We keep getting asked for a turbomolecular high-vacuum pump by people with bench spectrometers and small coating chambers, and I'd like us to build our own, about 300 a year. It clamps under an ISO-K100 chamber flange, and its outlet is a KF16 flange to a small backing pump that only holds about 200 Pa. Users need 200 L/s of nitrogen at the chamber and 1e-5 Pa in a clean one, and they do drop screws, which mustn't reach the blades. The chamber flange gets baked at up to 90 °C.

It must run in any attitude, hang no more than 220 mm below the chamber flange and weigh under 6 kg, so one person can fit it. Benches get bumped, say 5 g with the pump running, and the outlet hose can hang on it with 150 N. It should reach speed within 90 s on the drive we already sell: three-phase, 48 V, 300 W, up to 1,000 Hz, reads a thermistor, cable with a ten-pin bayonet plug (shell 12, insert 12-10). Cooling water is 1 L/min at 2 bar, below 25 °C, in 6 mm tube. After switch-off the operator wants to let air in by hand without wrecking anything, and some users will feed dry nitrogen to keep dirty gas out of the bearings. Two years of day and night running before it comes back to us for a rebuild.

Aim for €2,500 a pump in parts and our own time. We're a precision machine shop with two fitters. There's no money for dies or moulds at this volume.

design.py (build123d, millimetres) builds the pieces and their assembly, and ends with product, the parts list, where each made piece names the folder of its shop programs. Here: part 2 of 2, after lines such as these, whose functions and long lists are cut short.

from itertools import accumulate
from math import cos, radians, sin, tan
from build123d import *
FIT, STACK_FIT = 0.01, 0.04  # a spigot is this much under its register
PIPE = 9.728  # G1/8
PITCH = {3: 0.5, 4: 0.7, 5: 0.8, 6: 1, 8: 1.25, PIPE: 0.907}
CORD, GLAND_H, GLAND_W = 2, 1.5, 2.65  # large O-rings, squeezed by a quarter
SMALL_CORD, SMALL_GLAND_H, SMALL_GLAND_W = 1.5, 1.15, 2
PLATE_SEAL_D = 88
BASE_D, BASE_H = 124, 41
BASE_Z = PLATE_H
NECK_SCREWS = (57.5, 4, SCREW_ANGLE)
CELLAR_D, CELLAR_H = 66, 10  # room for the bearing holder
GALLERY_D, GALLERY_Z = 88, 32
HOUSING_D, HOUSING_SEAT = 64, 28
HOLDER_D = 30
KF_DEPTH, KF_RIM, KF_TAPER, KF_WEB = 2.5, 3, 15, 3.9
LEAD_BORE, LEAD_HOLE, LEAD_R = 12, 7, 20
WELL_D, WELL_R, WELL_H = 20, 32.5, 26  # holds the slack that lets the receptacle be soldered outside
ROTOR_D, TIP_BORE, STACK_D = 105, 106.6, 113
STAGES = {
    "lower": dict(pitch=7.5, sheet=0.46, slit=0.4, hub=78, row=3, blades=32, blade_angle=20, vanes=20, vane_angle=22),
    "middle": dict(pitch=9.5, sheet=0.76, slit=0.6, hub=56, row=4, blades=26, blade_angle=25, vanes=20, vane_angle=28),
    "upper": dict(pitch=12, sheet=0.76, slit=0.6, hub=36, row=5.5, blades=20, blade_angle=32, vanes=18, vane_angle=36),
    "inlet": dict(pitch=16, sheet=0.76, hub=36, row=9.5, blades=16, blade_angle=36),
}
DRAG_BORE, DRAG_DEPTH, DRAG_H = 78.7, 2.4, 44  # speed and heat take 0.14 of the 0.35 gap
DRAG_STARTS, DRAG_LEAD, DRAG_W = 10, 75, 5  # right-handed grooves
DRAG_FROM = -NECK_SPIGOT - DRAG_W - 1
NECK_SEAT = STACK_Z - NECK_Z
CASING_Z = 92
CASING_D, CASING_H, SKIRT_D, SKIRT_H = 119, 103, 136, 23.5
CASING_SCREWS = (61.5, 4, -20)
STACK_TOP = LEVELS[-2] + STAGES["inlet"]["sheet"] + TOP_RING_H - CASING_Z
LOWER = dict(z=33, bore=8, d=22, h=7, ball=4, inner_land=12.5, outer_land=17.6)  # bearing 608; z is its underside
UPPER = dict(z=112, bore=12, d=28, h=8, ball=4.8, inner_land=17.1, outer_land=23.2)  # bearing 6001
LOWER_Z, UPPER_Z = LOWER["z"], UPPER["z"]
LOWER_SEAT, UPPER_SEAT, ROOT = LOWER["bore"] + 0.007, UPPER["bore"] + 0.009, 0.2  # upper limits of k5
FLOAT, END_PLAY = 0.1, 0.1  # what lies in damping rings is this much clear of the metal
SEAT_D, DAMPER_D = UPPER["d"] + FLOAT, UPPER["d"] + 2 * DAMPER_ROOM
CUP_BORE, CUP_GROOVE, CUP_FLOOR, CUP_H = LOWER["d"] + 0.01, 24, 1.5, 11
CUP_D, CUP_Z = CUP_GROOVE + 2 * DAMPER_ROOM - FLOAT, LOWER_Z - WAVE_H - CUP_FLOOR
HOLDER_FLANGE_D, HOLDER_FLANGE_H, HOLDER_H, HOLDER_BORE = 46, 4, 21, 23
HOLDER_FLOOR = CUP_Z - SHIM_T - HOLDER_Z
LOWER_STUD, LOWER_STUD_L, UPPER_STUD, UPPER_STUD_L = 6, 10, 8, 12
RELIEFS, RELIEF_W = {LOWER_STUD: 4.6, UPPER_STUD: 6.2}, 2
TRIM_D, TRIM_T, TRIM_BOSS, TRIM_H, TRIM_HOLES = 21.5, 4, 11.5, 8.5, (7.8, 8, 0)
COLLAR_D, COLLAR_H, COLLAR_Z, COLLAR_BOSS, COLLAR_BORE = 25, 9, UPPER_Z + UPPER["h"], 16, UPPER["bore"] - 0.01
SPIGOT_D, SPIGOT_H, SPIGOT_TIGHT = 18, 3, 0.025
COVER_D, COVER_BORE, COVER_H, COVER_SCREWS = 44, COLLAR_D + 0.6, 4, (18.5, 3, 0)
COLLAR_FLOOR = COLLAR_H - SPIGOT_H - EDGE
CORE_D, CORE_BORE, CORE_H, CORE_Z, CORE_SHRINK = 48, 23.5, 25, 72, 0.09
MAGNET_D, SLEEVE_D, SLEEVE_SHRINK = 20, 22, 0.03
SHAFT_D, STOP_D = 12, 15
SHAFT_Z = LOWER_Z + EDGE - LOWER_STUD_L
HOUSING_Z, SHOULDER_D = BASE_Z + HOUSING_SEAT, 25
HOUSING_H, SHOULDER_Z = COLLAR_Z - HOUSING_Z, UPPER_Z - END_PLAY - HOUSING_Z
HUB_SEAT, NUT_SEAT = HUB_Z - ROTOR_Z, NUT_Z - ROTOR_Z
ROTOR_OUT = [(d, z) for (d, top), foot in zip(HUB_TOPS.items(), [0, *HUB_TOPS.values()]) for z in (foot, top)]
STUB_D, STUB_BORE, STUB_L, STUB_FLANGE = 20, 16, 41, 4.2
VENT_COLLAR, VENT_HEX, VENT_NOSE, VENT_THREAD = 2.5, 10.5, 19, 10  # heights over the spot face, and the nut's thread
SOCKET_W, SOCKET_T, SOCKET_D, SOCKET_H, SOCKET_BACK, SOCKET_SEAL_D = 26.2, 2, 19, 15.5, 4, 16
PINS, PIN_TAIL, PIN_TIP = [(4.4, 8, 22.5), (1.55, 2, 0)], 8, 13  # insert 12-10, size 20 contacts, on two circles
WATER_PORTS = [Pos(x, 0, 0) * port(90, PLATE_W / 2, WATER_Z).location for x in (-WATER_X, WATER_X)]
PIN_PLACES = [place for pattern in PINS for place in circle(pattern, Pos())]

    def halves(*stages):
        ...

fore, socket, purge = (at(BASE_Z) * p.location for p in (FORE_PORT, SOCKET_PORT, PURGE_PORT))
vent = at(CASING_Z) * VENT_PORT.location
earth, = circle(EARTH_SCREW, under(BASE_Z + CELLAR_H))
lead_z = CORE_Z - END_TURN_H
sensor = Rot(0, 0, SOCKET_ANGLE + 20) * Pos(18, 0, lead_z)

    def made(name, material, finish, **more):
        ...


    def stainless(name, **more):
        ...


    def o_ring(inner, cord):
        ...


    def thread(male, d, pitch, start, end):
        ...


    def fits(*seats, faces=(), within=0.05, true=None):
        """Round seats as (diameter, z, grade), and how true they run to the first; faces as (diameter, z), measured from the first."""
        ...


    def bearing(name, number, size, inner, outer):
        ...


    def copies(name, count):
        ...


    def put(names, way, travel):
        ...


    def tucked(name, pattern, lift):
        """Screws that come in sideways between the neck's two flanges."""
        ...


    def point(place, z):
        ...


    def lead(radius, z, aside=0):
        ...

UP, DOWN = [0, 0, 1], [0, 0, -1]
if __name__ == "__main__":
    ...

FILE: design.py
    fore_way, socket_way, purge_way, vent_way = (list(Plane(p).z_dir) for p in (fore, socket, purge, vent))
    inlet = [0, 0, CASING_Z + CASING_H]
    slack = [lead(WELL_R + out, BASE_Z + z, aside) for out, z, aside in ((-5, 17, -4), (-4, 6, -6), (2, 3, -2), (6, 9, 2), (7, 17, 0))]
    AL, STEEL = "aluminium 6061-T6", "stainless steel 304"
    VENT = "O-ring face-seal vent fitting M6, with 0.5 orifice"
    VENT_CAP = "vent fitting nut M10x1 with captive blind plug"
    CENTRING = "centering ring KF25, stainless with FKM O-ring"
    LOCKED = " with vacuum-grade thread lock"

    stators = copies("Lower stator half", 8) + copies("Middle stator half", 4) + copies("Upper stator half", 4)
    spacers = copies("Lower spacer", 4) + copies("Middle spacer", 2) + ["Upper spacer-1", "Top spacer-1"]
    stacking = []
    for i, spacer in enumerate(spacers):
        for name, place in zip(stators[2 * i:], halves(i)):
            stacking.append(put(name, list(Plane(place).y_dir), 70))
        stacking.append(put(spacer, UP, 90))

    product = {
        "name": "Compound turbomolecular pump",
        "yearly": 300,
        "pieces": {
            **made("Cooling plate", "copper OFHC", "#54493a tarnished metal"),
            **made("Base", AL, "aluminium"),
            **made("Drag stator", AL, "aluminium"),
            **made("Casing", AL, "aluminium"),
            **made("Screen ring", "stainless spring steel 301", "stainless", flexible=True),
            **made("Motor housing", AL, "aluminium"),
            **made("Motor core", "electrical steel NO20", "steel"),
            **made("Motor winding", "copper winding", "copper"),
            **made("Bearing holder", AL, "aluminium"),
            **made("Bearing cup", "stainless steel 17-4PH", "stainless"),
            **made("Bearing cover", AL, "aluminium"),
            **made("Shaft", "stainless steel 420", "stainless", threads=[thread(True, LOWER_STUD, PITCH[LOWER_STUD], 0, LOWER_STUD_L - RELIEF_W)]),
            **made("Balance nut", "aluminium 7075-T6", "aluminium", threads=[thread(False, LOWER_STUD, PITCH[LOWER_STUD], 0, TRIM_H)]),
            **made("Magnet sleeve", "titanium grade 5", "titanium"),
            **made("Seal collar", "stainless steel 17-4PH", "stainless"),
            **made("Rotor", "aluminium 7075-T6", "aluminium"),
            **made("Lower stator half", "aluminium 5052-H32", "aluminium"),
            **made("Middle stator half", "aluminium 5052-H32", "aluminium"),
            **made("Upper stator half", "aluminium 5052-H32", "aluminium"),
            **made("Lower spacer", AL, "aluminium"),
            **made("Middle spacer", AL, "aluminium"),
            **made("Upper spacer", AL, "aluminium"),
            **made("Top spacer", AL, "aluminium"),
            **made("Foreline stub", STEEL, "stainless"),
            **made("Foreline bracket", STEEL, "stainless"),
            "Screen": {"bought": "inlet screen DN100, woven wire mesh 0.8 x 0.2, cupped, with rim", "material": STEEL,
                       "finish": "#3b3937 stainless mesh", "grams": 15},
            "Thermistor": {"bought": "NTC thermistor 10k with PTFE leads", "material": "glass", "finish": "black plastic", "grams": 0.1},
            "Magnet": {"bought": "ring magnet 20 x 12 x 25, magnetised across, SmCo, ground to h5", "material": "magnet SmCo", "finish": "nickel", "grams": 42},
            **bearing("Lower bearing", 608, LOWER, 3.5, 7.5),
            **bearing("Upper bearing", 6001, UPPER, 6, 13),
            "Wave spring": {"bought": "wave spring washer for bearing 608, 21.6 x 17.8 x 0.3, 30 N", "material": "spring steel",
                            "finish": "bright steel", "grams": 0.28, "flexible": True},
            "Core snap ring": {"bought": "round wire snap ring DIN 7993 B48, in a bore 48, wire 2.5", "material": "stainless spring steel 301",
                               "finish": "stainless", "grams": 5.3, "flexible": True},
            "Conical washer": {"bought": "conical spring washer DIN 6796, 8.4 x 18 x 2", "material": "stainless spring steel 301",
                               "finish": "stainless", "grams": 3.1},
            "Preload shim": stainless("shim ring DIN988 19 x 26 x 0.5", grams=1),  # picked to set the spring's height
            "Centring ring": stainless(CENTRING, grams=7.6),
            "Centring ring seal": {"bought": CENTRING, "material": "rubber FKM", "finish": "black rubber", "grams": 3.8},
            "Foreline cap": {"bought": "push-on flange cap KF16", "material": "LDPE", "finish": "#cfdde2 plastic", "grams": 1.2, "flexible": True},
            "Vent body": stainless(VENT, grams=14, threads=[thread(True, 6, 1, 0, -7), thread(True, VENT_THREAD, 1, VENT_HEX, VENT_NOSE)]),
            "Vent nut": stainless(VENT_CAP, grams=7, threads=[thread(False, VENT_THREAD, 1, 0, 9)]),
            "Vent plug": stainless(VENT_CAP, grams=2),
            "Purge sealing ring": {"bought": "flat sealing ring DIN 7603 5 x 9 x 1, aluminium", "material": "aluminium 1050-H14", "finish": "aluminium", "grams": 0.1},
            "Receptacle": stainless("hermetic bayonet receptacle MIL-DTL-26482 12-10, 10 pins, 5 A each", grams=25),
            "Water fitting": stainless("push-in water fitting G1/8, 6 mm tube, round body with hexagon socket, 10 bar", grams=14, threads=[thread(True, PIPE, PITCH[PIPE], 0, -6)]),
            "Water sealing ring": {"bought": "flat sealing ring DIN 7603 10 x 13.5 x 1, copper, for M10", "material": "copper", "finish": "copper", "grams": 0.55},
            "Water plug": stainless("taper screw plug DIN906 R1/8, stainless, with sealant", grams=3.6,
                                    threads=[{**thread(True, PIPE, PITCH[PIPE], 0, -8), "taper": "1:16"}]),
            "Lower damping ring": o_ring(CUP_GROOVE, SMALL_CORD),
            "Upper damping ring": o_ring(UPPER["d"], SMALL_CORD),
            "Vent O-ring": o_ring(7, SMALL_CORD),
            "Vent seat O-ring": o_ring(4, SMALL_CORD),
            "Receptacle O-ring": o_ring(SOCKET_SEAL_D, SMALL_CORD),
            "Plate O-ring": o_ring(PLATE_SEAL_D, CORD),
            "Base O-ring": o_ring(GALLERY_D, CORD),
            "Casing O-ring": o_ring(STACK_D - 2 * GLAND_H, CORD),
            "Balance screw": stainless("ISO4026 M3x4" + LOCKED),  # balancing decides their number, places and ground weight
            "Shaft nut": stainless("ISO4032 M8" + LOCKED),  # 7 N m
            "Bracket washer": stainless("ISO7089 M5"),
            "Bracket bolt": stainless("ISO4017 M5x20" + LOCKED),  # 0.7 N m closes the stub on the centring ring
            "Purge plug": stainless("ISO4017 M5x8"),
            "Receptacle screw": stainless("ISO7045 M3x8"),
            "Earth screw": stainless("ISO7045 M3x8 vented" + LOCKED),
            "Neck screw": stainless("ISO4762 M4x12" + LOCKED),
            "Casing screw": {"bought": "ISO4762 M4x12 class 12.9" + LOCKED, "finish": "blackened steel"},  # 1.5 N m; they hold a rotor crash
            "Cover screw": stainless("ISO4762 M3x10" + LOCKED),
            "Holder screw": stainless("ISO4762 M4x12 vented" + LOCKED),
            "Housing screw": stainless("ISO4762 M4x25 vented" + LOCKED),
            "Plate screw": stainless("ISO4762 M4x20"),
        },
        "bodies": {
            "frame": ["Base-1"],
            "rotor": ["Shaft-1", "Magnet-1", "Magnet sleeve-1", "Seal collar-1", "Rotor-1", "Balance nut-1", *copies("Balance screw", 4),
                      "Lower bearing inner ring-1", "Upper bearing inner ring-1", "Conical washer-1", "Shaft nut-1"],
            "cap": ["Foreline cap-1"],
            "vent nut": ["Vent nut-1", "Vent plug-1"],
        },
        "joins": [
            ["Motor core-1", "Motor housing-1", "press"],  # shrunk in with the housing at 130 C
            ["Core snap ring-1", "Motor housing-1", "snap"],
            ["Motor winding-1", "Motor core-1", "glue"],  # impregnating varnish
            ["Thermistor-1", "Motor winding-1", "glue"],
            ["Magnet-1", "Shaft-1", "glue"],
            ["Magnet sleeve-1", "Magnet-1", "press"],  # drops on at 300 C and warms the magnet to 80
            ["Lower bearing inner ring-1", "Shaft-1", "press"],
            ["Upper bearing inner ring-1", "Shaft-1", "press"],
            ["Seal collar-1", "Shaft-1", "press"],
            ["Rotor-1", "Seal collar-1", "press"],  # the nut draws it home cold
            ["Screen ring-1", "Casing-1", "snap"],
        ],
        "joints": [
            {"name": "rotor", "type": "hinge", "on": "frame", "moves": "rotor", "at": [0, 0, UPPER_Z], "axis": DOWN},
            {"name": "vent", "type": "screw", "on": "frame", "moves": "vent nut", "at": point(vent, VENT_NOSE), "axis": vent_way,
             "pitch": 1, "range": [0, 3240], "comes_out": True},
            {"name": "cap", "type": "slide", "on": "frame", "moves": "cap", "at": point(fore, KF_WEB + STUB_L), "axis": fore_way,
             "range": [0, 30], "loose": True},  # its bead is pulled over the rim
        ],
        "order": [
            {"put": ["Base-1"]},
            {"group": "stator", "steps": [
                {"put": ["Motor core-1"]},
                {"put": ["Motor winding-1"], "in_place": "wound"},
                put("Thermistor-1", DOWN, 10)]},
            {"group": "motor", "steps": [
                {"put": ["Motor housing-1"]},
                put("@stator", DOWN, 70),
                put("Core snap ring-1", DOWN, 35),
                put(copies("Upper damping ring", 2), UP, 15)]},
            put("@motor", UP, 30),
            put(copies("Housing screw", 3), DOWN, 40),
            put("Earth screw-1", DOWN, 20),
            put("Receptacle O-ring-1", socket_way, 20),
            put("Receptacle-1", socket_way, 20),
            put(copies("Receptacle screw", 4), socket_way, 30),
            {"group": "spindle", "steps": [
                {"put": ["Shaft-1"]},
                put("Magnet-1", DOWN, 80),
                put("Magnet sleeve-1", DOWN, 80),
                put(["Lower bearing inner ring-1", "Lower bearing outer ring-1"], DOWN, 20),
                put(["Upper bearing inner ring-1", "Upper bearing outer ring-1"], UP, 65),
                put("Seal collar-1", UP, 55)]},
            put("@spindle", UP, 100),
            put("Bearing cover-1", UP, 55),
            put(copies("Cover screw", 3), UP, 20),
            {"group": "cup", "steps": [
                {"put": ["Bearing cup-1"]},
                put(copies("Lower damping ring", 2), UP, 15),
                put("Wave spring-1", UP, 15)]},
            {"group": "holder", "steps": [{"put": ["Bearing holder-1"]}, put("Preload shim-1", UP, 15), put("@cup", UP, 15)]},
            put("@holder", DOWN, 35),
            put(copies("Holder screw", 3), DOWN, 25),
            put("Balance nut-1", DOWN, 25),
            put("Base O-ring-1", UP, 125),
            put("Drag stator-1", UP, 125),
            *tucked("Neck screw", NECK_SCREWS, 13),
            put("Casing O-ring-1", UP, 80),
            put("Rotor-1", UP, 125),
            put("Conical washer-1", UP, 30),
            put("Shaft nut-1", UP, 30),
            *stacking,
            put("Casing-1", UP, 100),
            *tucked("Casing screw", CASING_SCREWS, -13),
            put(["Balance screw-1", "Balance screw-2"], UP, 20),  # between trial runs under vacuum
            put(["Balance screw-3", "Balance screw-4"], DOWN, 20),
            {"group": "cooler", "steps": [
                {"put": ["Cooling plate-1"]},
                put("Water plug-1", fore_way, 15),
                put(copies("Water sealing ring", 2), [0, 1, 0], 15),
                put(copies("Water fitting", 2), [0, 1, 0], 15),
                put("Plate O-ring-1", UP, 10)]},
            put("@cooler", DOWN, 20),
            put(copies("Plate screw", 4), DOWN, 30),
            put(["Centring ring-1", "Centring ring seal-1"], fore_way, 15),
            put("Foreline stub-1", fore_way, 15),
            put("Foreline bracket-1", fore_way, 55),
            put(copies("Bracket washer", 4), fore_way, 45),
            put(copies("Bracket bolt", 4), fore_way, 60),
            put("Purge sealing ring-1", purge_way, 10),
            put("Purge plug-1", purge_way, 15),
            put("Vent O-ring-1", vent_way, 10),
            put("Vent body-1", vent_way, 15),
            put("Vent seat O-ring-1", vent_way, 10),
            put(["Vent nut-1", "Vent plug-1"], vent_way, 20),
            put("Screen-1", UP, 20),
            put("Screen ring-1", UP, 20),
            put("Foreline cap-1", fore_way, 15),
        ],
        "harnesses": [{
            "name": "Motor leads", "after": "Earth screw-1",
            "ends": {
                "motor": {"on": "Motor winding-1", "by": "lead", "at": lead(LEAD_R - 1, lead_z), "out": DOWN, "row": list(Plane(socket).x_dir), "pitch": 1.6},
                "ntc": {"on": "Thermistor-1", "by": "lead", "at": point(sensor, -2), "out": DOWN, "row": socket_way, "pitch": 1},
                "pins": {"on": "Receptacle-1", "by": "solder", "at": point(socket, -PIN_TAIL), "out": [-v for v in socket_way],
                         "pins": {pin: point(socket * p, -PIN_TAIL) for pin, p in zip("ABCDEFGHJK", PIN_PLACES)}},
                "earth": {"on": "Earth screw-1", "by": "ring M3", "at": point(earth, 0), "row": DOWN,
                          "out": list((Vector(lead(WELL_R, BASE_Z + CELLAR_H)) - earth.position).normalized())},
            },
            "holds": {"fork": {"at": lead(LEAD_R, HOUSING_Z + 1), "along": DOWN}},
            "runs": [["motor", 20, "fork"], ["ntc", 20, "fork"], ["fork", 84, *slack, "pins"], ["pins", 60, lead(WELL_R, BASE_Z + 22, 6), "earth"]],
            "wires": [*[[net, f"pins.{pin}", f"motor.{i}", f"AWG22 {colour} PTFE", 2.65]  # two contacts share each phase's 5.3 A
                        for i, net, pair, colour in ((1, "U", "AB", "red"), (2, "V", "CD", "white"), (3, "W", "EF", "black")) for pin in pair],
                      ["PE", "pins.G", "earth.1", "AWG20 green-yellow PTFE"],
                      ["NTC+", "pins.J", "ntc.1", "AWG28 yellow PTFE", 0.01], ["NTC-", "pins.K", "ntc.2", "AWG28 blue PTFE", 0.01]],
        }],
        "tolerances": {
            "Base": fits((HOUSING_D, HOUSING_SEAT + 1, "H7"), (GALLERY_D, BASE_H - 3, "H7"), (HOLDER_D, CELLAR_H + 5, "H7"),
                         faces=[(BASE_D - 5, BASE_H), (CORE_D, HOUSING_SEAT)], true=0.02),
            "Drag stator": fits((GALLERY_D - FIT, -2, "h6"), (DRAG_BORE, DRAG_FROM + DRAG_LEAD / 4 - 1, "H7"),
                                faces=[(BASE_D - 5, 0), (TIP_BORE + 1, NECK_SEAT)], true=0.02),
            "Casing": fits((STACK_D, STACK_TOP / 2, "H7")),
            "Motor housing": fits((HOUSING_D - FIT, 1, "h6"), (CORE_D, CORE_Z + 1 - HOUSING_Z, "H7"), (SEAT_D, SHOULDER_Z + 4, "H7"),
                                  faces=[(COVER_D, HOUSING_H), (SHOULDER_D + 1, SHOULDER_Z), (CORE_D + 3, 0)], true=0.03),
            "Bearing holder": fits((HOLDER_D - FIT, HOLDER_H / 2, "h6"), (CUP_D + FLOAT, HOLDER_FLOOR + 1, "H7"),
                                   faces=[(HOLDER_D + 1, HOLDER_FLANGE_H)], true=0.02),
            "Bearing cup": fits((CUP_BORE, CUP_H / 2, "H6"), (CUP_D, CUP_FLOOR, "h7")),
            "Shaft": fits(*[(d, z + 3 - SHAFT_Z, "h5") for d, z in ((LOWER_SEAT, LOWER_Z), (SHAFT_D, CORE_Z), (UPPER_SEAT, UPPER_Z))]),
            "Rotor": fits((SPIGOT_D + SPIGOT_TIGHT, HUB_SEAT - 1, "h6"), (ROTOR_OUT[0][0], DRAG_H / 2, "h7"), faces=[(COLLAR_D, HUB_SEAT)], true=0.025),
            "Seal collar": fits((COLLAR_BORE, COLLAR_FLOOR / 2, "H6"), (SPIGOT_D, COLLAR_H - 1, "H6"),
                                faces=[(COLLAR_BOSS - 1, 0), (COLLAR_D - 2, COLLAR_H)], within=0.005, true=0.02),
            "Magnet sleeve": fits((MAGNET_D - SLEEVE_SHRINK, CORE_H / 2, "H6")),
            **{f"{kind.title()} spacer": fits(faces=[(TIP_BORE + 1, 0), (TIP_BORE + 1, STAGES[kind]["pitch"] - STAGES[kind]["sheet"])], within=0.025)
               for kind in ("lower", "middle", "upper")},
        },
        "show": [
            {"move": {"cap": 30}, "seconds": 1},
            {"move": {"rotor": 1080}, "seconds": 4, "steady": True},
            {"move": {"vent": 720}, "seconds": 1},
        ],
        "spec": {
            "mates": [["Casing-1", "ISO-K100 flange", inlet, UP],
                      ["Foreline stub-1", "KF16 flange", point(fore, KF_WEB + STUB_L), fore_way],
                      ["Cooling plate-1", "G1/8"]],
            "vacuum": ["Casing-1", "Drag stator-1", "Base-1", "Cooling plate-1", "Foreline stub-1"],
            "wetted": ["Cooling plate-1", "Water plug-1", *copies("Water fitting", 2), *copies("Water sealing ring", 2)], "meets": ["N2", "water"],
            "mbar": 1e-8, "bake_c": 100, "bar": 2, "range_c": [10, 100], "rpm": 48000, "size": [None, None, 205],
            "grams": 6000,
            "volts": 48, "watts": 300,  # of the separate three-phase supply, which holds the fuse and trips and reads speed from the back voltage
            "hot": {"Casing-1": 100},  # only in bake-out, under the user's heater band
            "loads": [{"in": "Cooling plate-1", "bar": 2}, {"joint": "rotor", "newton_metres": 0.057},
                      {"on": "Foreline stub-1", "newtons": 150, "way": DOWN, "at": point(fore, STUB_L)}],
            "flows": [
                {"of": "water", "bar": 2, "in": point(WATER_PORTS[0], 15), "out": point(WATER_PORTS[1], 15), "bore": 4},
                {"of": "nitrogen", "in": inlet, "out": point(fore, STUB_L), "open": {"cap": 30}},
                {"of": "air", "in": point(vent, VENT_NOSE - 2), "out": inlet, "open": {"vent": 720}},
            ],
        },
    }
